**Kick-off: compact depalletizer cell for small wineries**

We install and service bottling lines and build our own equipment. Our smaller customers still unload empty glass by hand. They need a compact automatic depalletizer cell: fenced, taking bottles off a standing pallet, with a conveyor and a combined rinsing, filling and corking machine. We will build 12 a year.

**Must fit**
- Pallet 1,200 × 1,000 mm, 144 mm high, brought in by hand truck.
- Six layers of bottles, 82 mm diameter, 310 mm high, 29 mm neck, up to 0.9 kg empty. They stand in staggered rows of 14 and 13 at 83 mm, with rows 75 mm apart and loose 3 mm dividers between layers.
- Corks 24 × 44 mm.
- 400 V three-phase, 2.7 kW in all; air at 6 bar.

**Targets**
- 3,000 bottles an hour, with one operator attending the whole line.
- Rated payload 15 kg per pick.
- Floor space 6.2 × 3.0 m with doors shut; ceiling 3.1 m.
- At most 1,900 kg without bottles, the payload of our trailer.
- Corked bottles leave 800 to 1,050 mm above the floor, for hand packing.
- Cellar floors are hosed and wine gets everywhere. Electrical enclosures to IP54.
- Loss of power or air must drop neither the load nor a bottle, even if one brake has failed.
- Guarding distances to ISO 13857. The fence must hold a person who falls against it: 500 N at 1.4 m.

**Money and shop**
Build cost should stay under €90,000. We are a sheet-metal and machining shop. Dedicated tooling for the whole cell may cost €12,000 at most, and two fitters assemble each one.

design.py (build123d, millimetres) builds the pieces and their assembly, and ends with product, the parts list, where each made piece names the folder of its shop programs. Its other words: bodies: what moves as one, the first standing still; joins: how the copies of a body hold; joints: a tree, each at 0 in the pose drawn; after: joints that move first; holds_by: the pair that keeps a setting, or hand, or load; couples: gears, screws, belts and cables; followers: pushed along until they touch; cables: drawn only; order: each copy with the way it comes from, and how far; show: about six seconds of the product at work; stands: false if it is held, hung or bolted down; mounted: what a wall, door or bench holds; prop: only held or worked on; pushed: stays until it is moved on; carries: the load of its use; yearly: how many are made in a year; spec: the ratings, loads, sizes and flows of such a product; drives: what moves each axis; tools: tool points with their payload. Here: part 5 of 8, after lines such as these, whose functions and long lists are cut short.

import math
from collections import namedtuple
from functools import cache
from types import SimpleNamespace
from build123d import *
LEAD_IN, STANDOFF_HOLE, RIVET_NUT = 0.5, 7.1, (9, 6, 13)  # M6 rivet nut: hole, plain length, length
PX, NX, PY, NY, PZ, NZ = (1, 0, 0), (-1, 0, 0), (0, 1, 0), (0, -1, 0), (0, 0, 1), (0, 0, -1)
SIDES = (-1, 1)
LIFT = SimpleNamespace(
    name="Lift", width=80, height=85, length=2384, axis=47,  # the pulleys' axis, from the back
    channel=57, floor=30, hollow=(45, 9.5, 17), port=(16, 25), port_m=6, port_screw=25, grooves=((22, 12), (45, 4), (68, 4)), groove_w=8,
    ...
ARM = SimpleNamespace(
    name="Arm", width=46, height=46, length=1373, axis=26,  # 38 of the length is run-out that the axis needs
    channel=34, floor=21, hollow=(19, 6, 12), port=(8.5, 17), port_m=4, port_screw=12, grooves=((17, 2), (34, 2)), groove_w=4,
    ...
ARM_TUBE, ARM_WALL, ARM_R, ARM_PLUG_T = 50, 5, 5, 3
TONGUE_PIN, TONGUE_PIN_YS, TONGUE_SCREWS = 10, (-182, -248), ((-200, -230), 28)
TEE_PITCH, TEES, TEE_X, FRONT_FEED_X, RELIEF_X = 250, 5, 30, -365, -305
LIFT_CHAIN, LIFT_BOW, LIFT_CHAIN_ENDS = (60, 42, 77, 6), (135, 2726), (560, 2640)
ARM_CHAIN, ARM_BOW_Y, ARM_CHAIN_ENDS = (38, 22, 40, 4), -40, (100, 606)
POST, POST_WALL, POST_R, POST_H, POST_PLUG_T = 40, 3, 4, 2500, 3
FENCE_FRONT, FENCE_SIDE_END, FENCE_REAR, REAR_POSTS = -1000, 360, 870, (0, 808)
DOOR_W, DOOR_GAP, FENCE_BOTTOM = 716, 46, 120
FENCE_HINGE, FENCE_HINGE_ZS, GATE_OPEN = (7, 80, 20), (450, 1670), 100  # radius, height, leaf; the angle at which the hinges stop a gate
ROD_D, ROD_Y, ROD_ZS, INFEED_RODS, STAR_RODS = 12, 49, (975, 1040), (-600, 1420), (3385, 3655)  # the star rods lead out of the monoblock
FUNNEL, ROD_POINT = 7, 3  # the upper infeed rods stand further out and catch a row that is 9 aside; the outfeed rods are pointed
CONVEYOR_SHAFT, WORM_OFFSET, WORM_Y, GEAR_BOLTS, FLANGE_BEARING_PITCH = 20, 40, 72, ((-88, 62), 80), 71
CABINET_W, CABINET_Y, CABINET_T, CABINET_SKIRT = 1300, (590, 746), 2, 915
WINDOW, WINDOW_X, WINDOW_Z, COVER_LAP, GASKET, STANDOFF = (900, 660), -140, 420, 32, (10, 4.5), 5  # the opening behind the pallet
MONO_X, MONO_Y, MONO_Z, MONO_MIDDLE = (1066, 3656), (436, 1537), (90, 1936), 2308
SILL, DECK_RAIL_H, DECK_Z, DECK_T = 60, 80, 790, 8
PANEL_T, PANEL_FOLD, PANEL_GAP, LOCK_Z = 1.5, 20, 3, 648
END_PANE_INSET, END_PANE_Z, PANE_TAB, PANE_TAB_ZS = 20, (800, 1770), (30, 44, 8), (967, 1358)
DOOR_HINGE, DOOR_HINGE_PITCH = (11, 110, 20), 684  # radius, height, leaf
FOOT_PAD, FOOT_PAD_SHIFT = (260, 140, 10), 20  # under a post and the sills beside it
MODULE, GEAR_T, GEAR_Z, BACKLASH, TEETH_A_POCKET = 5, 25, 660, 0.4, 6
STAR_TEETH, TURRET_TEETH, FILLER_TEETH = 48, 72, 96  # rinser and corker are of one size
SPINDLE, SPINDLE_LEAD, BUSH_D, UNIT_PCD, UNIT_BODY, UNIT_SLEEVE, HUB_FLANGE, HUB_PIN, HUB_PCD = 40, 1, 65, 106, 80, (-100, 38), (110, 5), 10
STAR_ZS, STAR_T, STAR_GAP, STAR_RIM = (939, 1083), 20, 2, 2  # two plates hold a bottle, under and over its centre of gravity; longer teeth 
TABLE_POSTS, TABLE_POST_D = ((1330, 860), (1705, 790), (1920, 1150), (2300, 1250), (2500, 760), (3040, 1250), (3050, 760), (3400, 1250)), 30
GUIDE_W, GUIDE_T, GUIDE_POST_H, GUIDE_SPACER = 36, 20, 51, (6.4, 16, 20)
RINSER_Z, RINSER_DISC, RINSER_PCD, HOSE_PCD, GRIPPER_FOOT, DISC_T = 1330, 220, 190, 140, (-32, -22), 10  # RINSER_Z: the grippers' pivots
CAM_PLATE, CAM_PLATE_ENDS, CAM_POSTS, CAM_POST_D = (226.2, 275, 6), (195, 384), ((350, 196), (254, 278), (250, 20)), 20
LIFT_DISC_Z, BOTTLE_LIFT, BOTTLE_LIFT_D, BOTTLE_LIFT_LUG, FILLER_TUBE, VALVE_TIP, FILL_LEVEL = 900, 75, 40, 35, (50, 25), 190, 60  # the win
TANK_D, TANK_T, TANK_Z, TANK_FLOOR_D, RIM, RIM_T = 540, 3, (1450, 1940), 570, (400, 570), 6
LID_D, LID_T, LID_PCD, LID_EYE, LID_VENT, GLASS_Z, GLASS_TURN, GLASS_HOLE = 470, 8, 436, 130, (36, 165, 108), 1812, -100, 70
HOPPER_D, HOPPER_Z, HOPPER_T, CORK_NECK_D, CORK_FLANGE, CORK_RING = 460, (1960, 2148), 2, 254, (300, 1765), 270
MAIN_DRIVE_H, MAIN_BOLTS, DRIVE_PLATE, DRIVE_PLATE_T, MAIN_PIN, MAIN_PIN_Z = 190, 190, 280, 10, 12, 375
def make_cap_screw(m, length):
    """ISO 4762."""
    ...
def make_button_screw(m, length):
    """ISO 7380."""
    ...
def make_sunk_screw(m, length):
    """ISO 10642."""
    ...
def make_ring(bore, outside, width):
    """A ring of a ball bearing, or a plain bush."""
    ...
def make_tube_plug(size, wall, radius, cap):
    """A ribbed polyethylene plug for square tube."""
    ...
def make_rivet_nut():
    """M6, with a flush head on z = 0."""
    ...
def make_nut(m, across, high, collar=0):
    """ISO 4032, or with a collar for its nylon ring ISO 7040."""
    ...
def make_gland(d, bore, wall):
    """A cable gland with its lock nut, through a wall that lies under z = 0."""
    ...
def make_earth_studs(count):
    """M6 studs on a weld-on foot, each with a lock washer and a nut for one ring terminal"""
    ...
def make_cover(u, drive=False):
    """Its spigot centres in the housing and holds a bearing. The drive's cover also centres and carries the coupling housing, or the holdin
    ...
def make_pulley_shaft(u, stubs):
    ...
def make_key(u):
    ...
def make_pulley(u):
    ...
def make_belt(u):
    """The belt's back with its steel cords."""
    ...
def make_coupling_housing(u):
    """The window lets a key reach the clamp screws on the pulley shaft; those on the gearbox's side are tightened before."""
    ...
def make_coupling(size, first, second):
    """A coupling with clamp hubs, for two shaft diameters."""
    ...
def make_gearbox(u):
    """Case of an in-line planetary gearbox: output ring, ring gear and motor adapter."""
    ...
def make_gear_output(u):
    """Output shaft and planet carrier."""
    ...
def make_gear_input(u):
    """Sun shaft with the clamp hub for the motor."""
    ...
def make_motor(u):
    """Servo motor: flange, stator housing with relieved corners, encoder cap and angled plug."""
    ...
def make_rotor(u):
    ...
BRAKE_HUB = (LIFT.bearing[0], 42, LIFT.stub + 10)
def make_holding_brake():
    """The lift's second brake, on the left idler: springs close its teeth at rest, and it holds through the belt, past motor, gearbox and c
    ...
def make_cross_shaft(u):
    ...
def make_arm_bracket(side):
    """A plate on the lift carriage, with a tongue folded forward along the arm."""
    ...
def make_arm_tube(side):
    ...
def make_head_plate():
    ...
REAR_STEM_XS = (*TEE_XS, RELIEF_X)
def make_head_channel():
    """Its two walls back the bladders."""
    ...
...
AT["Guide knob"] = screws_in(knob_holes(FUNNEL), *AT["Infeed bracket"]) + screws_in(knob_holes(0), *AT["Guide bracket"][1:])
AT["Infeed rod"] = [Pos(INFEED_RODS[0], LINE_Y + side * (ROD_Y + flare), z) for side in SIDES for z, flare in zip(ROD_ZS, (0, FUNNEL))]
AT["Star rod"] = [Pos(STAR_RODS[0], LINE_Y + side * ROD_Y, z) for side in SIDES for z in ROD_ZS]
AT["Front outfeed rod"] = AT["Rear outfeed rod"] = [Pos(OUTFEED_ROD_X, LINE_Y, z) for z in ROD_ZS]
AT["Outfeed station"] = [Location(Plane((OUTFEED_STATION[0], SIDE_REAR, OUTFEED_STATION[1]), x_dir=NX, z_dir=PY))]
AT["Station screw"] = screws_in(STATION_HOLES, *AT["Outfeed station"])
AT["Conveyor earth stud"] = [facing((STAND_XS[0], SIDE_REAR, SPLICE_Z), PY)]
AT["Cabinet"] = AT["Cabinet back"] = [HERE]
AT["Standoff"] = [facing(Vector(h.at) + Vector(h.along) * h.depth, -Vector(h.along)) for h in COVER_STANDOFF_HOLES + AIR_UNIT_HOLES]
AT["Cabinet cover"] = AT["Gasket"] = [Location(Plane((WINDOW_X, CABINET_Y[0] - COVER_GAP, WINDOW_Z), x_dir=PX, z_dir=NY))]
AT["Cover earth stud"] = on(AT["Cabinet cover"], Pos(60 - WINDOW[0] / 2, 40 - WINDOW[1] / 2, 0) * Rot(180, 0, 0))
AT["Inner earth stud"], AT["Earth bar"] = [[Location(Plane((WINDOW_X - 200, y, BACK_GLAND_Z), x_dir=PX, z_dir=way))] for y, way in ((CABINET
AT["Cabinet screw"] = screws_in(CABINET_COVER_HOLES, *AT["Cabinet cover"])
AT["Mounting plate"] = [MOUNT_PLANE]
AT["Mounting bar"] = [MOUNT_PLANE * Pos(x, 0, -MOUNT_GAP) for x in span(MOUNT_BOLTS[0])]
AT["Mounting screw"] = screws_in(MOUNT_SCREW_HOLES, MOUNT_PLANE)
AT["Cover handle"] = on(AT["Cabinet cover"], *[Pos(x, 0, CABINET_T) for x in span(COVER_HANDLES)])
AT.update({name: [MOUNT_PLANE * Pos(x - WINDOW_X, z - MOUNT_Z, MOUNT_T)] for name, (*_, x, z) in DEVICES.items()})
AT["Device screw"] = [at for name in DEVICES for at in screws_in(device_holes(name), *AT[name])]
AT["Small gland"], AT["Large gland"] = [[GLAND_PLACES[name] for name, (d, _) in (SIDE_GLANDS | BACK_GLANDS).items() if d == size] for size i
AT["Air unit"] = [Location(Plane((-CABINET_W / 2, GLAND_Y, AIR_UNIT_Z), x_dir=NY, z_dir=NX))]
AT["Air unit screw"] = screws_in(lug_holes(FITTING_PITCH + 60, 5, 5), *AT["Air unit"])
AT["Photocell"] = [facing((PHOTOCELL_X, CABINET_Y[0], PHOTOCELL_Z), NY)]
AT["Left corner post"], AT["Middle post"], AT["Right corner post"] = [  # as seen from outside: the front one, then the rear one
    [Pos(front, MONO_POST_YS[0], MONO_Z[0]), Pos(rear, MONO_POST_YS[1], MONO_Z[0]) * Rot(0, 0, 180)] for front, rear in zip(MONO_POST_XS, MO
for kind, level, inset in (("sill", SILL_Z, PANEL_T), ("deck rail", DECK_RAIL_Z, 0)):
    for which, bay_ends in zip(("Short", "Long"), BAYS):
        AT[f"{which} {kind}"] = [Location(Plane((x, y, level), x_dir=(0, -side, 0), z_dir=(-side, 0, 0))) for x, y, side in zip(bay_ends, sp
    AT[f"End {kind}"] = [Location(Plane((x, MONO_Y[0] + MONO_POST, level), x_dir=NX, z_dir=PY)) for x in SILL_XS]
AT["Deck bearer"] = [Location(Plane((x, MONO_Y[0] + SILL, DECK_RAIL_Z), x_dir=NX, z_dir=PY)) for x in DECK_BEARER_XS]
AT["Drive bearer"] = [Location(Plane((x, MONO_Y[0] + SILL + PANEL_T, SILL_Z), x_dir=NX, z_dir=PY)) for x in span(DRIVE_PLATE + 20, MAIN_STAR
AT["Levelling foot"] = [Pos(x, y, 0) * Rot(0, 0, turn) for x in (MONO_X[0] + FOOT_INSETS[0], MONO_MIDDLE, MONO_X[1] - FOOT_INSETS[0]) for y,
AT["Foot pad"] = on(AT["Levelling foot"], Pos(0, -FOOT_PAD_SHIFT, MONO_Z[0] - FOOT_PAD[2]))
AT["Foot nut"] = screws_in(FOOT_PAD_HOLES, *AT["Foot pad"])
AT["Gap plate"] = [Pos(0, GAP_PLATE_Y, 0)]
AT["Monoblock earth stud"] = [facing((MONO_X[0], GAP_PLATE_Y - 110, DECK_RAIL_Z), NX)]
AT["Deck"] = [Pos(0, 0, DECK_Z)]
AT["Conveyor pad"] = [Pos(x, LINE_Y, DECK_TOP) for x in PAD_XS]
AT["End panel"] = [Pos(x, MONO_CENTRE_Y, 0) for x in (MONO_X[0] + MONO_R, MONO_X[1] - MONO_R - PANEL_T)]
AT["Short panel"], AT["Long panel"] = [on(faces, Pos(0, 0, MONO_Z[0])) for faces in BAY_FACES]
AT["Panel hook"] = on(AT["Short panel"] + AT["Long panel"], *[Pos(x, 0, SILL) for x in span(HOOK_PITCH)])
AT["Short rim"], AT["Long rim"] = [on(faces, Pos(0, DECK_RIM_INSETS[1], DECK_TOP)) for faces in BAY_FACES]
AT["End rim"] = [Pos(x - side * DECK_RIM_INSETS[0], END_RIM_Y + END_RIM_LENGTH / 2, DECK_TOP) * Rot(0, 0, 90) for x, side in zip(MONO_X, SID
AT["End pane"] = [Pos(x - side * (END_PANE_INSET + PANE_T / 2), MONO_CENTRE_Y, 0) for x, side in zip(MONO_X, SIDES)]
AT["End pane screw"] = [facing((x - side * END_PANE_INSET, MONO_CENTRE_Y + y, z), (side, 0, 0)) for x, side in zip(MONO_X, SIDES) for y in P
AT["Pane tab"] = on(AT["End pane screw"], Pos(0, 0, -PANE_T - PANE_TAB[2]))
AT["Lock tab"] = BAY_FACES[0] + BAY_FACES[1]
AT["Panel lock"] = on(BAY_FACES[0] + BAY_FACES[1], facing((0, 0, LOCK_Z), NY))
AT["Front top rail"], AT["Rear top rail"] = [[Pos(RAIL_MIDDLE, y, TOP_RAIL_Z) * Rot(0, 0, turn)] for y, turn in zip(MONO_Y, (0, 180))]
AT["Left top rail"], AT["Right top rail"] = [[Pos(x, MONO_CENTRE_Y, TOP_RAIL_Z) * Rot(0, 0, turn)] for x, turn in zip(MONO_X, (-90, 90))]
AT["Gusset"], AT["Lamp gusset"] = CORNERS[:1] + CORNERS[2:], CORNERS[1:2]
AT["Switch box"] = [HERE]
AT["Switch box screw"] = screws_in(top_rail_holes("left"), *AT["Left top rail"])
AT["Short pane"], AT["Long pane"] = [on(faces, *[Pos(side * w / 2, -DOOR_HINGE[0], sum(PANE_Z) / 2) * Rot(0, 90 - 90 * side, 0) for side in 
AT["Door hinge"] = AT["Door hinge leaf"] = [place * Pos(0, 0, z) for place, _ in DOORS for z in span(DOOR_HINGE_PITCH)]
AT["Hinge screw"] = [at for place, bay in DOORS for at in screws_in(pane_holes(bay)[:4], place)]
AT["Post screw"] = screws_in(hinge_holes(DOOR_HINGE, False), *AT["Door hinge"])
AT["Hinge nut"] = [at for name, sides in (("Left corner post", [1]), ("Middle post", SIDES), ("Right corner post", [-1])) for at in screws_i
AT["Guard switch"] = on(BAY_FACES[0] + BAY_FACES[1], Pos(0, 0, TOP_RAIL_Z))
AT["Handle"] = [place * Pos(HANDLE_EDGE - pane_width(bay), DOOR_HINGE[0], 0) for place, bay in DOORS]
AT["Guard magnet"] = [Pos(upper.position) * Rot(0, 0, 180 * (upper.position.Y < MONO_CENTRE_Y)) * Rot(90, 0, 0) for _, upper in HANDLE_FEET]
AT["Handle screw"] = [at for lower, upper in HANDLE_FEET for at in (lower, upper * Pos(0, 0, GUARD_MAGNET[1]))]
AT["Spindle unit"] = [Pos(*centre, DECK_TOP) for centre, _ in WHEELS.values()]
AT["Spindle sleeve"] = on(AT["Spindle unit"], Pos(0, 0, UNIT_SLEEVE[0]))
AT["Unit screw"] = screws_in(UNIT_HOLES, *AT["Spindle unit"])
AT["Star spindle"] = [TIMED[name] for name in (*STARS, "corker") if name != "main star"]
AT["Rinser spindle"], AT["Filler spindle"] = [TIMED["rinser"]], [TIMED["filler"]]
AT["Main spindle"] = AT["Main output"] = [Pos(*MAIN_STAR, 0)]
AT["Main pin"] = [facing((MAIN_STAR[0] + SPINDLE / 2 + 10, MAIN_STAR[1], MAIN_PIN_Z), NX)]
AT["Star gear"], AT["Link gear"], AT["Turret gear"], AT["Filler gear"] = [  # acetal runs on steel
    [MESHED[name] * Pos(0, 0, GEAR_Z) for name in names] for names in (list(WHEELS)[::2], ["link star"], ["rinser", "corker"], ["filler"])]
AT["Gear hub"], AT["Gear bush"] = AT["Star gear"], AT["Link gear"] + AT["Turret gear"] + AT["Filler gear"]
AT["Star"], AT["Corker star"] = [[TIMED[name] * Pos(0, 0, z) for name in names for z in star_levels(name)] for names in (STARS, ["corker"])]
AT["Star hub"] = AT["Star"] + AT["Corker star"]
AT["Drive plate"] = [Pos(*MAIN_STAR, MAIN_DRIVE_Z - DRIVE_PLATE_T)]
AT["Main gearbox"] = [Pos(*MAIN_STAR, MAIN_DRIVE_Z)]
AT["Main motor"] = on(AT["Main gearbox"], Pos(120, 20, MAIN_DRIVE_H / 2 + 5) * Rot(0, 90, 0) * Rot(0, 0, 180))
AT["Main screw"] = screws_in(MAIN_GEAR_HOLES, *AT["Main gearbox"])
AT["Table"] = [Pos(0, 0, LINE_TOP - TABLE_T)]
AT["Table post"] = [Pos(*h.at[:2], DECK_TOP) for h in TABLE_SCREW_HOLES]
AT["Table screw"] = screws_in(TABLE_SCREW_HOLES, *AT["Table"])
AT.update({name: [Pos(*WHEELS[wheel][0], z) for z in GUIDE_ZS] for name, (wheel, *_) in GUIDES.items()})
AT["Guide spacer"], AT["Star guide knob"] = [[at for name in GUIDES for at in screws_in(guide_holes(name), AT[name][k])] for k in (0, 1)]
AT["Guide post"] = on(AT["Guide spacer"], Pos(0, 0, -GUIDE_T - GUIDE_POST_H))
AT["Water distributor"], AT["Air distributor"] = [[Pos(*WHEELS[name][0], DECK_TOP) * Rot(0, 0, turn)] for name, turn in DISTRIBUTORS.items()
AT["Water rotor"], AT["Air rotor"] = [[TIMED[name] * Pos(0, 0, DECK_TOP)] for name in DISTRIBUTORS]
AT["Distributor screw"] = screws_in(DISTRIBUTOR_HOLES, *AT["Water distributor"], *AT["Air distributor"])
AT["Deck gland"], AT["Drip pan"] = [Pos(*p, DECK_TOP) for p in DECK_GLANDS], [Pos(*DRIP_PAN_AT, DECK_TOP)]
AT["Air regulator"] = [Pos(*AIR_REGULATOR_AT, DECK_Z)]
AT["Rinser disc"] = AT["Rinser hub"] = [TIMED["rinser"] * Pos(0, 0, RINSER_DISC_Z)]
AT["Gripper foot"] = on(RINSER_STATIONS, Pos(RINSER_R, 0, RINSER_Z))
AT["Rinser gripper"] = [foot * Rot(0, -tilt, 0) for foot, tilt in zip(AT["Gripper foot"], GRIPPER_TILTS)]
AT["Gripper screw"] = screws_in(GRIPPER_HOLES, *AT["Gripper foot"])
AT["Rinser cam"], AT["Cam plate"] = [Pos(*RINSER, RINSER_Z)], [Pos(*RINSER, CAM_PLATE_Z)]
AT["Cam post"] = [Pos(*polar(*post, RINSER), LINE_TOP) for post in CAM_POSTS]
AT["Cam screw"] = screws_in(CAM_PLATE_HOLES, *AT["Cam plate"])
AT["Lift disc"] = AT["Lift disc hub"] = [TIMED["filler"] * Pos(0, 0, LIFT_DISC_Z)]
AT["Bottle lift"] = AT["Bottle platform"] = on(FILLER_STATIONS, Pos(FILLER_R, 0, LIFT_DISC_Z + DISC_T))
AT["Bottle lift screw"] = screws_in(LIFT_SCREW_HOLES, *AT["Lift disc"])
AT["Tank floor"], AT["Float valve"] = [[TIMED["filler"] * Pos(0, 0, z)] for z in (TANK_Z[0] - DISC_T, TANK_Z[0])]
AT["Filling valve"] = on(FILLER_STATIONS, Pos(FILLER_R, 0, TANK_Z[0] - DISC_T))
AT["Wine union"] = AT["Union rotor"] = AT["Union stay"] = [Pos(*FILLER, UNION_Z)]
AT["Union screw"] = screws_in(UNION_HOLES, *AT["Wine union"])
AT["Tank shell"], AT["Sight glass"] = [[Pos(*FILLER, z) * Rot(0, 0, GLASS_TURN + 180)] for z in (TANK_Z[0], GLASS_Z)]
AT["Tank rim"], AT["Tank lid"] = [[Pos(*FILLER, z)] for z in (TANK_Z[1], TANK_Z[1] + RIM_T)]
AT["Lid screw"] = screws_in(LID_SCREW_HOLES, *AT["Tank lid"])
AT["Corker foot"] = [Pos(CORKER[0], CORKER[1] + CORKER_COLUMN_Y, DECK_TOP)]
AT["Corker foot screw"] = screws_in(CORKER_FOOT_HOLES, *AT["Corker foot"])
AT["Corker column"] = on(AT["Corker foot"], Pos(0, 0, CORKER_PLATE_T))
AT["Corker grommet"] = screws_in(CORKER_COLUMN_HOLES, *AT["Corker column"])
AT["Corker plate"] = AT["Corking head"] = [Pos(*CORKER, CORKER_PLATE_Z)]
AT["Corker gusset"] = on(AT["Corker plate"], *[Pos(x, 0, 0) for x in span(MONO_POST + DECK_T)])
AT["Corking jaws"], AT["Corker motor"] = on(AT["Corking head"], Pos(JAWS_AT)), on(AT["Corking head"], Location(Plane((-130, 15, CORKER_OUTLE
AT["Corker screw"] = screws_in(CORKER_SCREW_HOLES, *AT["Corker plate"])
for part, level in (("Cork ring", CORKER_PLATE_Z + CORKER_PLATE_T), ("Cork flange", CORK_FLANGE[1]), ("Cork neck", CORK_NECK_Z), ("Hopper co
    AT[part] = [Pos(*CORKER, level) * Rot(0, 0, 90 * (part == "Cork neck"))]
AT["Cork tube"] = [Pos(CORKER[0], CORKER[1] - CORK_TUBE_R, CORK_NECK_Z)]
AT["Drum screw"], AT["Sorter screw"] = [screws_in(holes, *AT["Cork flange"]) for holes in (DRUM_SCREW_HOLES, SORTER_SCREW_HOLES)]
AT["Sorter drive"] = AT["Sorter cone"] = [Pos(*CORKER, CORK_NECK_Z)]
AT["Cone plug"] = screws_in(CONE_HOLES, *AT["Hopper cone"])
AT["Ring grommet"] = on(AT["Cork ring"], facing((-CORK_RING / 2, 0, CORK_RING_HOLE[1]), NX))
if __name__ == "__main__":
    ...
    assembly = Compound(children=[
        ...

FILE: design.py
        *[at * make_cover(ARM, True) for at in AT["Arm drive cover"]],  # Arm drive cover
        *[at * make_cap_screw(5, 18) for at in AT["Lift cover screw"]],  # Lift cover screw
        *[at * make_cap_screw(3, 12) for at in AT["Arm cover screw"]],  # Arm cover screw
        *[at * make_pulley_shaft(LIFT, 0) for at in AT["Lift idler shaft"]],  # Lift idler shaft
        *[at * make_pulley_shaft(ARM, 0) for at in AT["Arm idler shaft"]],  # Arm idler shaft
        *[at * make_pulley_shaft(LIFT, 2) for at in AT["Lift drive shaft"]],  # Lift drive shaft
        *[at * make_pulley_shaft(ARM, 2) for at in AT["Arm drive shaft"]],  # Arm drive shaft
        *[at * make_pulley_shaft(LIFT, 1) for at in AT["Lift second shaft"]],  # Lift second shaft
        *[at * make_pulley_shaft(ARM, 1) for at in AT["Arm second shaft"]],  # Arm second shaft
        *[at * make_key(LIFT) for at in AT["Lift key"]],  # Lift key
        *[at * make_key(ARM) for at in AT["Arm key"]],  # Arm key
        *[at * make_pulley(LIFT) for at in AT["Lift pulley"]],  # Lift pulley
        *[at * make_pulley(ARM) for at in AT["Arm pulley"]],  # Arm pulley
        *[at * make_ring(LIFT.bearing[0], LIFT.bearing[1], LIFT.bearing[3]) for at in AT["Lift inner ring"]],  # Lift inner ring
        *[at * make_ring(ARM.bearing[0], ARM.bearing[1], ARM.bearing[3]) for at in AT["Arm inner ring"]],  # Arm inner ring
        *[at * make_ring(LIFT.bearing[1] + 0.06, LIFT.bearing[2], LIFT.bearing[3]) for at in AT["Lift outer ring"]],  # Lift outer ring
        *[at * make_ring(ARM.bearing[1] + 0.06, ARM.bearing[2], ARM.bearing[3]) for at in AT["Arm outer ring"]],  # Arm outer ring
        *[at * make_belt(LIFT) for at in AT["Lift belt"]],  # Lift belt
        *[at * make_belt(ARM) for at in AT["Arm belt"]],  # Arm belt
        *[at * make_coupling_housing(LIFT) for at in AT["Lift coupling housing"]],  # Lift coupling housing
        *[at * make_coupling_housing(ARM) for at in AT["Arm coupling housing"]],  # Arm coupling housing
        *[at * make_cap_screw(5, 16) for at in AT["Lift neck screw"]],  # Lift neck screw
        *[at * make_cap_screw(3, 10) for at in AT["Arm neck screw"]],  # Arm neck screw
        *[at * make_cap_screw(6, 25) for at in AT["Lift gearbox screw"]],  # Lift gearbox screw
        *[at * make_cap_screw(5, 20) for at in AT["Arm gearbox screw"]],  # Arm gearbox screw
        *[at * make_coupling(LIFT.coupling, LIFT.bearing[0], LIFT.gear_shaft) for at in AT["Lift motor coupling"]],  # Lift motor coupling
        *[at * make_coupling(ARM.coupling, ARM.bearing[0], ARM.gear_shaft) for at in AT["Arm motor coupling"]],  # Arm motor coupling
        *[at * make_gearbox(LIFT) for at in AT["Lift gearbox"]],  # Lift gearbox
        *[at * make_gearbox(ARM) for at in AT["Arm gearbox"]],  # Arm gearbox
        *[at * make_gear_output(LIFT) for at in AT["Lift gear output"]],  # Lift gear output
        *[at * make_gear_output(ARM) for at in AT["Arm gear output"]],  # Arm gear output
        *[at * make_gear_input(LIFT) for at in AT["Lift gear input"]],  # Lift gear input
        *[at * make_gear_input(ARM) for at in AT["Arm gear input"]],  # Arm gear input
        *[at * make_motor(LIFT) for at in AT["Lift motor"]],  # Lift motor
        *[at * make_motor(ARM) for at in AT["Arm motor"]],  # Arm motor
        *[at * make_rotor(LIFT) for at in AT["Lift rotor"]],  # Lift rotor
        *[at * make_rotor(ARM) for at in AT["Arm rotor"]],  # Arm rotor
        *[at * make_cap_screw(6, 25) for at in AT["Lift motor screw"]],  # Lift motor screw
        *[at * make_cap_screw(4, 20) for at in AT["Arm motor screw"]],  # Arm motor screw
        *[at * make_coupling(LIFT.cross_coupling, LIFT.bearing[0], LIFT.cross_d) for at in AT["Lift cross coupling"]],  # Lift cross coupling
        *[at * make_coupling(ARM.cross_coupling, ARM.bearing[0], ARM.cross_d) for at in AT["Arm cross coupling"]],  # Arm cross coupling
        *[at * make_cross_shaft(LIFT) for at in AT["Lift cross shaft"]],  # Lift cross shaft
        *[at * make_cross_shaft(ARM) for at in AT["Arm cross shaft"]],  # Arm cross shaft
        *[at * make_pulley_shaft(LIFT, 1) for at in AT["Lift brake shaft"]],  # Lift brake shaft
        *[at * make_cover(LIFT, True) for at in AT["Lift brake cover"]],  # Lift brake cover
        *[at * make_holding_brake() for at in AT["Lift brake"]],  # Lift brake
        *[at * make_ring(*BRAKE_HUB) for at in AT["Lift brake hub"]],  # Lift brake hub
        *[at * make_cap_screw(5, 16) for at in AT["Lift brake screw"]],  # Lift brake screw
        *[at * make_arm_bracket(-1) for at in AT["Left bracket"]],  # Left bracket
        *[at * make_arm_bracket(1) for at in AT["Right bracket"]],  # Right bracket
        *[at * make_sunk_screw(6, 20) for at in AT["Bracket screw"]],  # Bracket screw
        *[at * make_sunk_screw(5, 16) for at in AT["Tongue screw"]],  # Tongue screw
        *[at * make_ring(6, TONGUE_PIN, 16) for at in AT["Tongue pin"]],  # Tongue pin
        *[at * make_arm_tube(-1) for at in AT["Left arm tube"]],  # Left arm tube
        *[at * make_arm_tube(1) for at in AT["Right arm tube"]],  # Right arm tube
        *[at * make_button_screw(4, 25) for at in AT["Arm bolt"]],  # Arm bolt
        *[at * make_tube_plug(ARM_TUBE, ARM_WALL, ARM_R, ARM_PLUG_T) for at in AT["Arm plug"]],  # Arm plug
        *[at * make_head_plate() for at in AT["Head plate"]],  # Head plate
        *[at * make_cap_screw(4, 20) for at in AT["Head plate screw"]],  # Head plate screw
        *[at * make_head_channel() for at in AT["Head channel"]],  # Head channel
        *[at * make_cap_screw(6, 12) for at in AT["Head screw"]],  # Head screw
        *[at * make_bladder_back(REAR_STEM_XS) for at in AT["Rear bladder back"]],  # Rear bladder back
        *[at * make_bladder_face(REAR_STEM_XS) for at in AT["Rear bladder face"]],  # Rear bladder face
        *[at * make_bladder_back((-FRONT_FEED_X,)) for at in AT["Front bladder back"]],  # Front bladder back
        *[at * make_bladder_face((-FRONT_FEED_X,)) for at in AT["Front bladder face"]],  # Front bladder face
        *[at * make_button_screw(5, 10) for at in AT["Strip screw"]],  # Strip screw
        *[at * make_air_fitting(2) for at in AT["Air tee"]],  # Air tee
        *[at * make_air_fitting(1) for at in AT["Air elbow"]],  # Air elbow
        *[at * make_relief_valve() for at in AT["Relief valve"]],  # Relief valve
        *[at * make_sensor() for at in AT["Layer sensor"]],  # Layer sensor
        *[at * make_cable_chain(LIFT_CHAIN, tuple(LIFT_CHAIN_LEGS)) for at in AT["Lift chain"]],  # Lift chain
        *[at * make_cable_chain(ARM_CHAIN, tuple(ARM_CHAIN_LEGS)) for at in AT["Arm chain"]],  # Arm chain
        *[at * make_chain_end(LIFT_CHAIN, True) for at in AT["Lift chain foot"]],  # Lift chain foot
        *[at * make_chain_end(ARM_CHAIN, True) for at in AT["Arm chain foot"]],  # Arm chain foot
        *[at * make_chain_end(LIFT_CHAIN, False) for at in AT["Lift chain head"]],  # Lift chain head
        *[at * make_chain_end(ARM_CHAIN, False) for at in AT["Arm chain head"]],  # Arm chain head
        *[at * make_limit_switch(LIFT) for at in AT["Lift switch"]],  # Lift switch
        *[at * make_limit_switch(ARM) for at in AT["Arm switch"]],  # Arm switch
        *[at * make_grommet() for at in AT["Column grommet"]],  # Column grommet
        *[at * make_grommet() for at in AT["Arm grommet"]],  # Arm grommet
        *[at * make_chain_carrier() for at in AT["Chain carrier"]],  # Chain carrier
        *[at * make_earth_studs(2) for at in AT["Column earth stud"]],  # Column earth stud
        *[at * make_earth_studs(1) for at in AT["Carrier earth stud"]],  # Carrier earth stud
        *[at * make_cap_screw(5, 14) for at in AT["Lift chain screw"]],  # Lift chain screw
        *[at * make_cap_screw(5, 12) for at in AT["Carrier screw"]],  # Carrier screw
        *[at * make_upright() for at in AT["Upright"]],  # Upright
        *[at * make_button_screw(4, 8) for at in AT["Arm chain screw"]],  # Arm chain screw

        *[at * make_button_screw(5, 14) for at in AT["Upright screw"]],  # Upright screw
        *[at * make_nut(5, 8, 4.7, 1.5) for at in AT["Upright nut"]],  # Upright nut
        *[at * make_post_foot() for at in AT["Post foot"]],  # Post foot
        *[at * make_fence_post("Fence post") for at in AT["Fence post"]],  # Fence post
        *[at * make_fence_post("Fence corner") for at in AT["Fence corner"]],  # Fence corner
        *[at * make_fence_post("Button corner") for at in AT["Button corner"]],  # Button corner
        *[at * make_fence_post("Panel post") for at in AT["Panel post"]],  # Panel post
        *[at * make_closing_strip() for at in AT["Closing strip"]],  # Closing strip
        *[at * make_gate_strip() for at in AT["Gate strip"]],  # Gate strip
        *[at * make_door_stile("Hinge stile") for at in AT["Hinge stile"]],  # Hinge stile
        *[at * make_door_stile("Lock stile") for at in AT["Lock stile"]],  # Lock stile
        *[at * make_rivet_nut() for at in AT["Post nut"]],  # Post nut
        *[at * make_rivet_nut() for at in AT["Stile nut"]],  # Stile nut
        *[at * make_earth_studs(1) for at in AT["Fence earth stud"]],  # Fence earth stud
        *[at * make_door_rail() for at in AT["Door rail"]],  # Door rail
        *[at * make_tube_plug(POST, POST_WALL, POST_R, POST_PLUG_T) for at in AT["Post plug"]],  # Post plug
        *[at * make_tube_plug(POST, POST_WALL, POST_R, POST_PLUG_T) for at in AT["Stile plug"]],  # Stile plug
        *[at * make_hinge_leaf(FENCE_HINGE, False) for at in AT["Gate hinge"]],  # Gate hinge
        *[at * make_hinge_leaf(FENCE_HINGE, True) for at in AT["Gate hinge leaf"]],  # Gate hinge leaf
        *[at * make_mesh(DOOR_LEFT - FENCE_LEFT) for at in AT["Front mesh"]],  # Front mesh
        *[at * make_mesh(FENCE_SIDE_END - FENCE_FRONT) for at in AT["Right mesh"]],  # Right mesh
        *[at * make_mesh(FENCE_REAR - FENCE_FRONT) for at in AT["Left mesh"]],  # Left mesh
        *[at * make_mesh(REAR_POSTS[0] - FENCE_LEFT) for at in AT["Long rear mesh"]],  # Long rear mesh
        *[at * make_mesh(REAR_POSTS[1] - REAR_POSTS[0]) for at in AT["Short rear mesh"]],  # Short rear mesh
        *[at * make_mesh(DOOR_W - POST) for at in AT["Door mesh"]],  # Door mesh
        *[at * make_mesh_clip() for at in AT["Mesh clip"]],  # Mesh clip
        *[at * make_mesh_clip() for at in AT["Door mesh clip"]],  # Door mesh clip
        *[at * make_button_screw(6, 20) for at in AT["Mesh screw"]],  # Mesh screw
        *[at * make_button_screw(6, 20) for at in AT["Door mesh screw"]],  # Door mesh screw
        *[at * make_door_switch() for at in AT["Door switch"]],  # Door switch
        *[at * make_door_switch() for at in AT["Door actuator"]],  # Door actuator
        *[at * make_cap_screw(6, 20) for at in AT["Door switch screw"]],  # Door switch screw
        *[at * make_bolt_guide() for at in AT["Bolt guide"]],  # Bolt guide
        *[at * make_drop_bolt() for at in AT["Drop bolt"]],  # Drop bolt
        *[at * make_bolt_socket() for at in AT["Bolt socket"]],  # Bolt socket
        *[at * make_stop_station(True) for at in AT["Gate station"]],  # Gate station
        *[at * make_operator_panel() for at in AT["Operator panel"]],  # Operator panel
        *[at * make_main_switch() for at in AT["Main switch"]],  # Main switch
        *[at * make_cap_screw(6, 25) for at in AT["Panel screw"]],  # Panel screw
        *[at * make_pallet() for at in AT["Pallet"]],  # Pallet
        *[at * make_bottle_layer() for at in AT["Bottle layer"]],  # Bottle layer
        *[at * make_divider() for at in AT["Divider"]],  # Divider
        *[at * make_conveyor_side(0) for at in AT["Infeed side"]],  # Infeed side
        *[at * make_conveyor_side(1) for at in AT["Middle side"]],  # Middle side
        *[at * make_conveyor_side(2) for at in AT["Outfeed front side"]],  # Outfeed front side
        *[at * make_conveyor_side(2, True) for at in AT["Outfeed rear side"]],  # Outfeed rear side
        *[at * make_tie(True) for at in AT["Upper tie"]],  # Upper tie
        *[at * make_tie(False) for at in AT["Lower tie"]],  # Lower tie
        *[at * make_tie(False) for at in AT["Guard tie"]],  # Guard tie
        *[at * make_return_shoe() for at in AT["Return shoe"]],  # Return shoe
        *[at * make_sunk_screw(5, 10) for at in AT["Shoe screw"]],  # Shoe screw
        *[at * make_sunk_screw(5, 16) for at in AT["Stand screw"]],  # Stand screw
        *[at * make_nut(5, 8, 4.7, 1.5) for at in AT["Stand nut"]],  # Stand nut
        *[at * make_bed() for at in AT["Bed"]],  # Bed
        *[at * make_sunk_screw(5, 16) for at in AT["Bed screw"]],  # Bed screw
        *[at * make_splice() for at in AT["Splice"]],  # Splice
        *[at * make_button_screw(5, 8) for at in AT["Splice screw"]],  # Splice screw
        *[at * make_end_guard() for at in AT["End guard"]],  # End guard
        *[at * make_belly_plate() for at in AT["Belly plate"]],  # Belly plate
        *[at * make_button_screw(5, 8) for at in AT["Belly screw"]],  # Belly screw
        *[at * make_slat_chain() for at in AT["Slat chain"]],  # Slat chain
        *[at * make_idler_wheel() for at in AT["Idler wheel"]],  # Idler wheel
        *[at * make_idler_axle() for at in AT["Idler axle"]],  # Idler axle
        *[at * make_button_screw(8, 20) for at in AT["Axle screw"]],  # Axle screw
        *[at * make_worm_case() for at in AT["Worm case"]],  # Worm case
        *[at * make_worm_output() for at in AT["Worm output"]],  # Worm output
        *[at * make_induction_motor(125, 180) for at in AT["Conveyor motor"]],  # Conveyor motor
        *[at * make_cap_screw(5, 12) for at in AT["Worm screw"]],  # Worm screw
        *[at * make_sprocket() for at in AT["Sprocket"]],  # Sprocket
        *[at * make_flange_bearing() for at in AT["Flange bearing"]],  # Flange bearing
        *[at * make_ring(CONVEYOR_SHAFT, 30, 26) for at in AT["Flange bearing ring"]],  # Flange bearing ring
        *[at * make_button_screw(5, 12) for at in AT["Flange bearing screw"]],  # Flange bearing screw
        *[at * make_guide_bracket(0) for at in AT["Guide bracket"]],  # Guide bracket
        *[at * make_guide_bracket(FUNNEL) for at in AT["Infeed bracket"]],  # Infeed bracket
        *[at * make_cap_screw(5, 16) for at in AT["Guide screw"]],  # Guide screw
        *[at * make_star_knob(50, 8, 14) for at in AT["Guide knob"]],  # Guide knob
        *[at * make_straight_rod(INFEED_RODS) for at in AT["Infeed rod"]],  # Infeed rod
        *[at * make_straight_rod(STAR_RODS) for at in AT["Star rod"]],  # Star rod
        *[at * make_bent_rod(outfeed_rod_corners(-1), ROD_POINT) for at in AT["Front outfeed rod"]],  # Front outfeed rod
        *[at * make_bent_rod(outfeed_rod_corners(1), ROD_POINT) for at in AT["Rear outfeed rod"]],  # Rear outfeed rod
        *[at * make_line_sensor(True) for at in AT["Lane sensor"]],  # Lane sensor
        *[at * make_line_sensor(False) for at in AT["Queue sensor"]],  # Queue sensor
        *[at * make_cap_screw(5, 16) for at in AT["Sensor screw"]],  # Sensor screw
        *[at * make_stop_station(False) for at in AT["Outfeed station"]],  # Outfeed station
        *[at * make_button_screw(6, 10) for at in AT["Station screw"]],  # Station screw
        *[at * make_cabinet() for at in AT["Cabinet"]],  # Cabinet
        *[at * make_cabinet_back() for at in AT["Cabinet back"]],  # Cabinet back

        *[at * make_cabinet_cover() for at in AT["Cabinet cover"]],  # Cabinet cover
        *[at * make_cover_handle() for at in AT["Cover handle"]],  # Cover handle
        *[at * make_gasket() for at in AT["Gasket"]],  # Gasket
        *[at * make_button_screw(5, 8) for at in AT["Cabinet screw"]],  # Cabinet screw
        *[at * make_ring(5, STANDOFF_HOLE, STANDOFF) for at in AT["Standoff"]],  # Standoff
        *[at * make_earth_studs(1) for at in AT["Conveyor earth stud"]],  # Conveyor earth stud
        *[at * make_earth_studs(1) for at in AT["Cover earth stud"]],  # Cover earth stud
        *[at * make_earth_studs(1) for at in AT["Inner earth stud"]],  # Inner earth stud
        *[at * make_earth_studs(4) for at in AT["Earth bar"]],  # Earth bar
        *[at * make_mounting_plate() for at in AT["Mounting plate"]],  # Mounting plate
        *[at * make_bar(*MOUNT_BAR) for at in AT["Mounting bar"]],  # Mounting bar
        *[at * make_cap_screw(6, 12) for at in AT["Mounting screw"]],  # Mounting screw
        *[at * make_device("Lift drive") for at in AT["Lift drive"]],  # Lift drive
        *[at * make_device("Traverse drive") for at in AT["Traverse drive"]],  # Traverse drive
        *[at * make_device("Inverter") for at in AT["Inverter"]],  # Inverter
        *[at * make_device("Brake resistor") for at in AT["Brake resistor"]],  # Brake resistor
        *[at * make_device("Controller") for at in AT["Controller"]],  # Controller
        *[at * make_device("Safety relay") for at in AT["Safety relay"]],  # Safety relay
        *[at * make_device("Power supply") for at in AT["Power supply"]],  # Power supply
        *[at * make_device("Terminal strip") for at in AT["Terminal strip"]],  # Terminal strip
        *[at * make_device("Contactor") for at in AT["Contactor"]],  # Contactor
        *[at * make_device("Line contactor") for at in AT["Line contactor"]],  # Line contactor
        *[at * make_device("Breaker") for at in AT["Breaker"]],  # Breaker
        *[at * make_device("Line filter") for at in AT["Line filter"]],  # Line filter
        *[at * make_button_screw(4, 8) for at in AT["Device screw"]],  # Device screw
        *[at * make_gland(12, 6, CABINET_T) for at in AT["Small gland"]],  # Small gland
        *[at * make_gland(20, 12, CABINET_T) for at in AT["Large gland"]],  # Large gland
        *[at * make_air_unit() for at in AT["Air unit"]],  # Air unit
        *[at * make_button_screw(5, 10) for at in AT["Air unit screw"]],  # Air unit screw
        *[at * make_photocell() for at in AT["Photocell"]],  # Photocell
        *[at * make_mono_post(MONO_Z[1], 1) for at in AT["Left corner post"]],  # Left corner post
        *[at * make_mono_post(MONO_Z[1], -1) for at in AT["Right corner post"]],  # Right corner post
        *[at * make_mono_post(TOP_RAIL_Z, *SIDES) for at in AT["Middle post"]],  # Middle post
        *[at * make_frame_rail(SILL, BAY_WS[0], sill_holes(0)) for at in AT["Short sill"]],  # Short sill
        *[at * make_frame_rail(SILL, BAY_WS[1], sill_holes(1)) for at in AT["Long sill"]],  # Long sill
        *[at * make_frame_rail(SILL, END_W) for at in AT["End sill"]],  # End sill
        *[at * make_frame_rail(SILL, MONO_DEPTH - 2 * (SILL + PANEL_T)) for at in AT["Drive bearer"]],  # Drive bearer
        *[at * make_frame_rail(DECK_RAIL_H, BAY_WS[0]) for at in AT["Short deck rail"]],  # Short deck rail
        *[at * make_frame_rail(DECK_RAIL_H, BAY_WS[1]) for at in AT["Long deck rail"]],  # Long deck rail
        *[at * make_frame_rail(DECK_RAIL_H, END_W) for at in AT["End deck rail"]],  # End deck rail
        *[at * make_frame_rail(DECK_RAIL_H, MONO_DEPTH - 2 * SILL) for at in AT["Deck bearer"]],  # Deck bearer
        *[at * make_bar(*FOOT_PAD, FOOT_PAD_HOLES) for at in AT["Foot pad"]],  # Foot pad
        *[at * make_levelling_foot() for at in AT["Levelling foot"]],  # Levelling foot
        *[at * make_nut(16, 24, 14.8) for at in AT["Foot nut"]],  # Foot nut
        *[at * make_gap_plate() for at in AT["Gap plate"]],  # Gap plate
        *[at * make_earth_studs(1) for at in AT["Monoblock earth stud"]],  # Monoblock earth stud
        *[at * make_deck() for at in AT["Deck"]],  # Deck
        *[at * make_deck_rim(BAY_WS[0]) for at in AT["Short rim"]],  # Short rim
        *[at * make_deck_rim(BAY_WS[1]) for at in AT["Long rim"]],  # Long rim
        *[at * make_deck_rim(END_RIM_LENGTH) for at in AT["End rim"]],  # End rim
        *[at * make_gland(20, 10, DECK_T) for at in AT["Deck gland"]],  # Deck gland
        *[at * make_bar(*CONVEYOR_PAD, CONVEYOR_PAD_HOLES) for at in AT["Conveyor pad"]],  # Conveyor pad
        *[at * make_end_panel() for at in AT["End panel"]],  # End panel
        *[at * make_lower_panel(0) for at in AT["Short panel"]],  # Short panel
        *[at * make_lower_panel(1) for at in AT["Long panel"]],  # Long panel
        *[at * make_panel_hook() for at in AT["Panel hook"]],  # Panel hook
        *[at * make_lock_tab() for at in AT["Lock tab"]],  # Lock tab
        *[at * make_panel_lock() for at in AT["Panel lock"]],  # Panel lock
        *[at * make_top_rail("front") for at in AT["Front top rail"]],  # Front top rail
        *[at * make_top_rail("rear") for at in AT["Rear top rail"]],  # Rear top rail
        *[at * make_top_rail("left") for at in AT["Left top rail"]],  # Left top rail
        *[at * make_top_rail("right") for at in AT["Right top rail"]],  # Right top rail
        *[at * make_gusset() for at in AT["Gusset"]],  # Gusset
        *[at * make_gusset(True) for at in AT["Lamp gusset"]],  # Lamp gusset
        *[at * make_switch_box() for at in AT["Switch box"]],  # Switch box
        *[at * make_button_screw(8, 12) for at in AT["Switch box screw"]],  # Switch box screw
        *[at * make_pane(0) for at in AT["Short pane"]],  # Short pane
        *[at * make_pane(1) for at in AT["Long pane"]],  # Long pane
        *[at * make_end_pane() for at in AT["End pane"]],  # End pane
        *[at * make_bar(*PANE_TAB, PANE_TAB_HOLES) for at in AT["Pane tab"]],  # Pane tab
        *[at * make_washer_screw(16) for at in AT["End pane screw"]],  # End pane screw
        *[at * make_hinge_leaf(DOOR_HINGE, False) for at in AT["Door hinge"]],  # Door hinge
        *[at * make_hinge_leaf(DOOR_HINGE, True) for at in AT["Door hinge leaf"]],  # Door hinge leaf
        *[at * make_washer_screw(16) for at in AT["Hinge screw"]],  # Hinge screw
        *[at * make_rivet_nut() for at in AT["Hinge nut"]],  # Hinge nut
        *[at * make_cap_screw(6, 20) for at in AT["Post screw"]],  # Post screw
        *[at * make_guard_magnet() for at in AT["Guard magnet"]],  # Guard magnet
        *[at * make_guard_switch() for at in AT["Guard switch"]],  # Guard switch
        *[at * make_handle() for at in AT["Handle"]],  # Handle
        *[at * make_washer_screw(20) for at in AT["Handle screw"]],  # Handle screw
        *[at * make_spindle_unit() for at in AT["Spindle unit"]],  # Spindle unit
        *[at * make_ring(SPINDLE, SPINDLE + 12, UNIT_SLEEVE[1] - UNIT_SLEEVE[0]) for at in AT["Spindle sleeve"]],  # Spindle sleeve
        *[at * make_cap_screw(8, 20) for at in AT["Unit screw"]],  # Unit screw

        *[at * make_spindle("star") for at in AT["Star spindle"]],  # Star spindle
        *[at * make_spindle("main") for at in AT["Main spindle"]],  # Main spindle
        *[at * make_spindle("rinser") for at in AT["Rinser spindle"]],  # Rinser spindle
        *[at * make_spindle("filler") for at in AT["Filler spindle"]],  # Filler spindle
        *[at * make_gear(STAR_TEETH, False) for at in AT["Star gear"]],  # Star gear
        *[at * make_gear(STAR_TEETH) for at in AT["Link gear"]],  # Link gear
        *[at * make_gear(TURRET_TEETH) for at in AT["Turret gear"]],  # Turret gear
        *[at * make_gear(FILLER_TEETH) for at in AT["Filler gear"]],  # Filler gear
        *[at * make_ring(SPINDLE, BUSH_D, GEAR_T) for at in AT["Gear bush"]],  # Gear bush
        *[at * make_pinned_hub(GEAR_T) for at in AT["Gear hub"]],  # Gear hub
        *[at * make_star(STAR_TEETH) for at in AT["Star"]],  # Star
        *[at * make_star(TURRET_TEETH) for at in AT["Corker star"]],  # Corker star
        *[at * make_pinned_hub(STAR_T) for at in AT["Star hub"]],  # Star hub
        *[at * make_bar(DRIVE_PLATE, DRIVE_PLATE, DRIVE_PLATE_T, DRIVE_PLATE_HOLES) for at in AT["Drive plate"]],  # Drive plate
        *[at * make_main_gearbox() for at in AT["Main gearbox"]],  # Main gearbox
        *[at * make_main_output() for at in AT["Main output"]],  # Main output
        *[at * make_ring(7.5, MAIN_PIN, SPINDLE + 20) for at in AT["Main pin"]],  # Main pin
        *[at * make_induction_motor(150, 240) for at in AT["Main motor"]],  # Main motor
        *[at * make_cap_screw(10, 25) for at in AT["Main screw"]],  # Main screw
        *[at * make_table() for at in AT["Table"]],  # Table
        *[at * make_table_post() for at in AT["Table post"]],  # Table post
        *[at * make_sunk_screw(6, 16) for at in AT["Table screw"]],  # Table screw
        *[at * make_guide("Infeed guide") for at in AT["Infeed guide"]],  # Infeed guide
        *[at * make_guide("Rinser guide") for at in AT["Rinser guide"]],  # Rinser guide
        *[at * make_guide("Link guide") for at in AT["Link guide"]],  # Link guide
        *[at * make_guide("Main guide") for at in AT["Main guide"]],  # Main guide
        *[at * make_guide("Transfer guide") for at in AT["Transfer guide"]],  # Transfer guide
        *[at * make_guide("Corker guide") for at in AT["Corker guide"]],  # Corker guide
        *[at * make_guide("Outfeed guide") for at in AT["Outfeed guide"]],  # Outfeed guide
        *[at * make_disc(TABLE_POST_D, GUIDE_POST_H, 0, GUIDE_POST_HOLES) for at in AT["Guide post"]],  # Guide post
        *[at * make_ring(*GUIDE_SPACER) for at in AT["Guide spacer"]],  # Guide spacer
        *[at * make_star_knob(32, 6, 70) for at in AT["Star guide knob"]],  # Star guide knob
        *[at * make_distributor() for at in AT["Water distributor"]],  # Water distributor
        *[at * make_distributor_rotor(SPINDLE, GRIPPERS, on_top=True) for at in AT["Water rotor"]],  # Water rotor
        *[at * make_distributor() for at in AT["Air distributor"]],  # Air distributor
        *[at * make_distributor_rotor(FILLER_TUBE[0], VALVES) for at in AT["Air rotor"]],  # Air rotor
        *[at * make_cap_screw(8, 20) for at in AT["Distributor screw"]],  # Distributor screw
        *[at * make_drip_pan() for at in AT["Drip pan"]],  # Drip pan
        *[at * make_air_regulator() for at in AT["Air regulator"]],  # Air regulator
        *[at * make_disc(RINSER_DISC, DISC_T, BUSH_D + 0.2, RINSER_HOLES) for at in AT["Rinser disc"]],  # Rinser disc
        *[at * make_pinned_hub(DISC_T) for at in AT["Rinser hub"]],  # Rinser hub
        *[at * make_gripper_foot() for at in AT["Gripper foot"]],  # Gripper foot
        *[at * make_rinser_gripper() for at in AT["Rinser gripper"]],  # Rinser gripper
        *[at * make_cap_screw(8, 20) for at in AT["Gripper screw"]],  # Gripper screw
        *[at * make_bent_rod(cam_corners()) for at in AT["Rinser cam"]],  # Rinser cam
        *[at * make_cam_plate() for at in AT["Cam plate"]],  # Cam plate
        *[at * make_disc(CAM_POST_D, CAM_POST_H, 0, CAM_POST_HOLES) for at in AT["Cam post"]],  # Cam post
        *[at * make_cap_screw(8, 20) for at in AT["Cam screw"]],  # Cam screw
        *[at * make_disc(TANK_D, DISC_T, BUSH_D + 0.2, LIFT_DISC_HOLES) for at in AT["Lift disc"]],  # Lift disc
        *[at * make_pinned_hub(DISC_T, FILLER_TUBE[0]) for at in AT["Lift disc hub"]],  # Lift disc hub
        *[at * make_disc(TANK_FLOOR_D, DISC_T, SPINDLE, VALVE_HOLES) for at in AT["Tank floor"]],  # Tank floor
        *[at * make_bottle_lift() for at in AT["Bottle lift"]],  # Bottle lift
        *[at * make_bottle_platform() for at in AT["Bottle platform"]],  # Bottle platform
        *[at * make_cap_screw(6, 20) for at in AT["Bottle lift screw"]],  # Bottle lift screw
        *[at * make_filling_valve() for at in AT["Filling valve"]],  # Filling valve
        *[at * make_float_valve() for at in AT["Float valve"]],  # Float valve
        *[at * make_wine_union() for at in AT["Wine union"]],  # Wine union
        *[at * make_union_rotor() for at in AT["Union rotor"]],  # Union rotor
        *[at * make_union_stay() for at in AT["Union stay"]],  # Union stay
        *[at * make_cap_screw(6, 16) for at in AT["Union screw"]],  # Union screw
        *[at * make_shell(TANK_D, TANK_T, TANK_Z[1] - TANK_Z[0], (GLASS_HOLE, GLASS_Z - TANK_Z[0])) for at in AT["Tank shell"]],  # Tank shell
        *[at * make_sight_glass() for at in AT["Sight glass"]],  # Sight glass
        *[at * make_disc(RIM[1], RIM_T, RIM[0], RIM_HOLES) for at in AT["Tank rim"]],  # Tank rim
        *[at * make_disc(LID_D, LID_T, LID_EYE, LID_HOLES) for at in AT["Tank lid"]],  # Tank lid
        *[at * make_sunk_screw(6, 16) for at in AT["Lid screw"]],  # Lid screw
        *[at * make_corker_foot() for at in AT["Corker foot"]],  # Corker foot
        *[at * make_cap_screw(8, 20) for at in AT["Corker foot screw"]],  # Corker foot screw
        *[at * make_corker_column() for at in AT["Corker column"]],  # Corker column
        *[at * make_corker_gusset() for at in AT["Corker gusset"]],  # Corker gusset
        *[at * make_grommet() for at in AT["Corker grommet"]],  # Corker grommet
        *[at * make_corker_plate() for at in AT["Corker plate"]],  # Corker plate
        *[at * make_corking_head() for at in AT["Corking head"]],  # Corking head
        *[at * make_corking_jaws() for at in AT["Corking jaws"]],  # Corking jaws
        *[at * make_induction_motor(125, 180) for at in AT["Corker motor"]],  # Corker motor
        *[at * make_cap_screw(8, 25) for at in AT["Corker screw"]],  # Corker screw
        *[at * make_shell(CORK_RING, TANK_T, CORK_RING_H, CORK_RING_HOLE) for at in AT["Cork ring"]],  # Cork ring
        *[at * make_grommet(CORK_RING_HOLE[0]) for at in AT["Ring grommet"]],  # Ring grommet
        *[at * make_cork_flange() for at in AT["Cork flange"]],  # Cork flange
        *[at * make_shell(CORK_NECK_D, HOPPER_T, CORK_NECK_H) for at in AT["Cork neck"]],  # Cork neck
        *[at * make_cork_tube() for at in AT["Cork tube"]],  # Cork tube
        *[at * make_hopper_cone() for at in AT["Hopper cone"]],  # Hopper cone
        *[at * make_shell(HOPPER_D, HOPPER_T, HOPPER_Z[1] - HOPPER_Z[0]) for at in AT["Hopper"]],  # Hopper
        *[at * make_cone_plug() for at in AT["Cone plug"]],  # Cone plug
        *[at * make_cap_screw(6, 45) for at in AT["Drum screw"]],  # Drum screw
        *[at * make_sorter_drive() for at in AT["Sorter drive"]],  # Sorter drive
        *[at * make_sorter_cone() for at in AT["Sorter cone"]],  # Sorter cone
        *[at * make_cap_screw(5, 16) for at in AT["Sorter screw"]],  # Sorter screw
    ])


# ---------------------------------------------------------------- The product
def copies(*names, share=(0, 1)):
    """The names of all copies of these pieces, or of one of several equal shares of them."""
    k, parts = share
    return [f"{name}-{i + 1}" for name in names for i in range(k * len(AT[name]) // parts, (k + 1) * len(AT[name]) // parts)]


def place_of(copy):
    name, _, number = copy.rpartition("-")
    return AT[name][int(number) - 1]


def put(name, way=PZ, travel=60, share=(0, 1), also=()):
    """Steps that bring a piece's copies in from a direction in the piece's own axes; also: the other parts of the same bought unit."""
    steps = {}
    for k, copy in enumerate(copies(name, share=share)):
        direction = (place_of(copy) * Pos(way)).position - place_of(copy).position
        steps.setdefault(tuple(round(c, 4) + 0 for c in direction), []).extend([copy, *[copies(other, share=share)[k] for other in also]])
    return [{"put": names, "from": list(direction), "travel": travel} for direction, names in steps.items()]


def bring(names, way, travel=200):
    return [{"put": [names] if isinstance(names, str) else names, "from": list(way), "travel": travel}]


def lead(names, *moves):
    """A step that comes in by several straight moves, listed from its place outward."""
    return [{"put": [names] if isinstance(names, str) else names, "path": [[round(c, 1) for c in move] for move in moves]}]


def group(name, steps, way, travel=300):
    return [{"group": name, "steps": [{"put": steps[0]["put"]}, *steps[1:]]}, *bring("@" + name, way, travel)]


def joined(first, second, kind):
    """Each copy of one piece with its share of another's copies."""
    if len(AT[first]) > len(AT[second]):
        first, second = second, first
    return [[a, b, kind] for k, a in enumerate(copies(first)) for b in copies(second, share=(k, len(AT[first])))]


def hinge(name, carrier, at, axis, **words):
    return {"name": name, "type": "hinge", "on": carrier, "moves": name, "at": list(at), "axis": list(axis), **words}


BLACK_ANODISED, DARK, LIGHT_GREY, ARM_GREY = "#16181f anodised aluminium", "#43474a plastic", "#b4b4b2 paint", "#9498a6 stainless steel"


def of(u, *pieces, share=(0, 1)):
    return copies(*[f"{u.name} {piece}" for piece in pieces], share=share)


def shafts_of(u):
    """Left idler, left drive, right idler, right drive."""
    left, right = of(u, "brake shaft", "idler shaft") if u is LIFT else of(u, "idler shaft")
    return [left, f"{u.name} drive shaft-1", right, f"{u.name} second shaft-1"]


def covers_of(u):
    plain = of(u, "cover")
    return [plain[0], *(of(u, "brake cover") if u is LIFT else plain[1:2]), *of(u, "drive cover"), *plain[-5:]]


def unit_steps(u, side, fixings):
    """Builds the left (0) or right (1) belt unit; the left one takes the gearbox and the motor. All its screws get thread locker."""
    n, half = u.name + " ", (side, 2)
    steps = put(n + "profile", share=half) + fixings + put(n + "rail", PY, 120, half) + put(n + "rail screw", travel=100, share=half)
    blocks = of(u, "ball block", share=half)
    for block_copy in blocks if u is LIFT else blocks[::-1]:
        steps += bring(block_copy, PZ if u is LIFT else PY, 400)
    carriage = put(n + "carriage", PY, 100, half)
    steps += (carriage if side else group(n + "carriage with magnet", carriage + put(n + "magnet", NZ), carriage[0]["from"], 100)) + put(n + "block screw", share=half)
    for k in (2 * side, 2 * side + 1):
        clamp = put(n + "toothed plate", share=(k, 4)) + put(n + "belt clamp", PY, 40, (k, 4)) + put(n + "pinch screw", share=(k, 4))
        steps += group(f"{n}clamp {k + 1}", clamp, NY if u is LIFT else NZ, 100) + put(n + "belt spacer", PY, 40, (k, 4)) + put(n + "tension screw", travel=80, share=(k, 4))
        housing = put(n + "end housing", share=(k, 4), travel=100)
        steps += group(f"{n}housing {k + 1}", housing + put(n + "buffer", share=(k, 4)), housing[0]["from"], 100)
    steps += put(n + "housing screw", travel=130, share=half)
    for k in (2 * side, 2 * side + 1):
        shaft = bring(shafts_of(u)[k], PZ) + put(n + "key", PY, 20, (k, 4)) + put(n + "pulley", travel=120, share=(k, 4)) + put(n + "inner ring", travel=80, share=(k, 4), also=[n + "outer ring"])
        if u is LIFT and k == 0:
            steps += group("holding brake", put(n + "brake", also=[n + "brake hub"]) + put(n + "brake cover", NZ) + put(n + "brake screw"), PX, 30)
        else:
            steps += bring(covers_of(u)[2 * k + 1], PX, 30)
        steps += put(n + "cover screw", share=(2 * k + 1, 8)) + group(f"{u.name} pulley {k}", shaft, NX, 150)
    steps += [{"put": of(u, "belt", share=half), "in_place": "threaded"}]
    gearbox = bring(of(u, "gearbox", "gear output", "gear input"), PZ) + put(n + "motor coupling", NZ)
    neck, cover = put(n + "coupling housing", NZ, 100), put(n + "drive cover", NZ) + put(n + "neck screw")
    for k in (2 * side, 2 * side + 1):
        if k == 1:
            steps += group(n + "drive end", gearbox + neck + put(n + "gearbox screw") + cover if u is LIFT else neck + cover, NX, 80)
        else:
            steps += bring(covers_of(u)[2 * k], NX, 60)
        steps += put(n + "cover screw", travel=25, share=(2 * k, 8))
    if u is ARM and side == 0:
        steps += group("traverse gearbox", gearbox, NX, 80)
        for screw in of(u, "gearbox screw"):
            _, y, z = place_of(screw).position - AT[n + "gearbox"][0].position
            steps += lead(screw, (25, 0, 0), (0, 10 * y, 10 * z))
    return steps + (put(n + "motor", also=[n + "rotor"]) + put(n + "motor screw", travel=30) if side == 0 else [])


def cross_steps(u):
    return bring(f"{u.name} cross coupling-1", PX, 60) + bring(f"{u.name} cross shaft-1", PX, 60) + bring(f"{u.name} cross coupling-2", PX, 60)


def arm_steps(side):
    return unit_steps(ARM, side, bring(("Left", "Right")[side] + " arm tube-1", PZ) + put("Arm bolt", travel=80, share=(side, 2))) + put("Arm plug", share=(side, 2))


def lift_steps(side):
    return unit_steps(LIFT, side, [step for nut in copies("Slot nut", share=(side, 2))[::-1] for step in bring(nut, NZ, LIFT.length)])


def column_bolts(side):
    return put("Column sleeve", travel=130, share=(side, 2)) + put("Column bolt", travel=130, share=(side, 2))


def unit_bodies(u, name):
    turning = lambda k: [shafts_of(u)[k], *of(u, "key", "pulley", "inner ring", share=(k, 4))]
    return {name + " shaft": turning(1) + turning(3) + of(u, "motor coupling", "gear output", "cross coupling", "cross shaft"),
            name + " rotor": of(u, "rotor", "gear input"), name + " left idler": turning(0) + (of(u, "brake hub") if u is LIFT else []), name + " right idler": turning(2)}


def unit_fixed(u):
    return of(u, "profile", "rail", "rail screw", "end housing", "housing screw", "buffer", "cover", "drive cover", "cover screw", "outer ring", "belt",
              "coupling housing", "neck screw", "gearbox screw", "gearbox", "motor", "motor screw", "switch")


def unit_sliding(u):
    return of(u, "ball block", "carriage", "block screw", "belt clamp", "belt spacer", "toothed plate", "pinch screw", "tension screw", "magnet")


def unit_joins(u):
    n, shafts = u.name + " ", shafts_of(u)
    return [[n + "carriage-1", n + "magnet-1", "glue"], *[[n + "profile-1", switch, "clamp"] for switch in of(u, "switch")],
            *[[shafts[k // 2], ring, "press"] for k, ring in enumerate(of(u, "inner ring"))],
            *[[n + a, n + b, "clamp"] for a, b in (("motor coupling-1", "drive shaft-1"), ("motor coupling-1", "gear output-1"), ("gear input-1", "rotor-1"), ("cross coupling-1", "drive shaft-1"),
                                                   ("cross coupling-1", "cross shaft-1"), ("cross coupling-2", "cross shaft-1"), ("cross coupling-2", "second shaft-1"))]]


def unit_joints(u, name, carrier):
    at = [place.position for place in AT[u.name + " pulley"]]
    return [hinge(name + " shaft", carrier, at[1], PX), hinge(name + " rotor", carrier, at[1], PX), hinge(name + " left idler", carrier, at[0], PX), hinge(name + " right idler", carrier, at[2], PX)]


def unit_couples(u, name, sense):
    n = u.name + " "
    return [{"follows": name + " shaft", "drive": name, "ratio": sense * 360 / (u.teeth * u.tooth_pitch), "between": [n + "pulley-2", n + "toothed plate-2"], "belt": n + "belt-1"},
            {"follows": name + " rotor", "drive": name + " shaft", "ratio": u.ratio, "between": [n + "gear input-1", n + "gear output-1"], "unit": True},
            {"follows": name + " left idler", "drive": name + " shaft", "between": [n + "pulley-1", n + "pulley-2"], "belt": n + "belt-1"},
            {"follows": name + " right idler", "drive": name + " shaft", "between": [n + "pulley-3", n + "pulley-4"], "belt": n + "belt-2"},
            {"follows": name + " bow", "drive": name, "ratio": 0.5, "cable": True}]  # a chain keeps its length, so its bow goes half as far


COLUMNS = copies("Left column", "Right column")
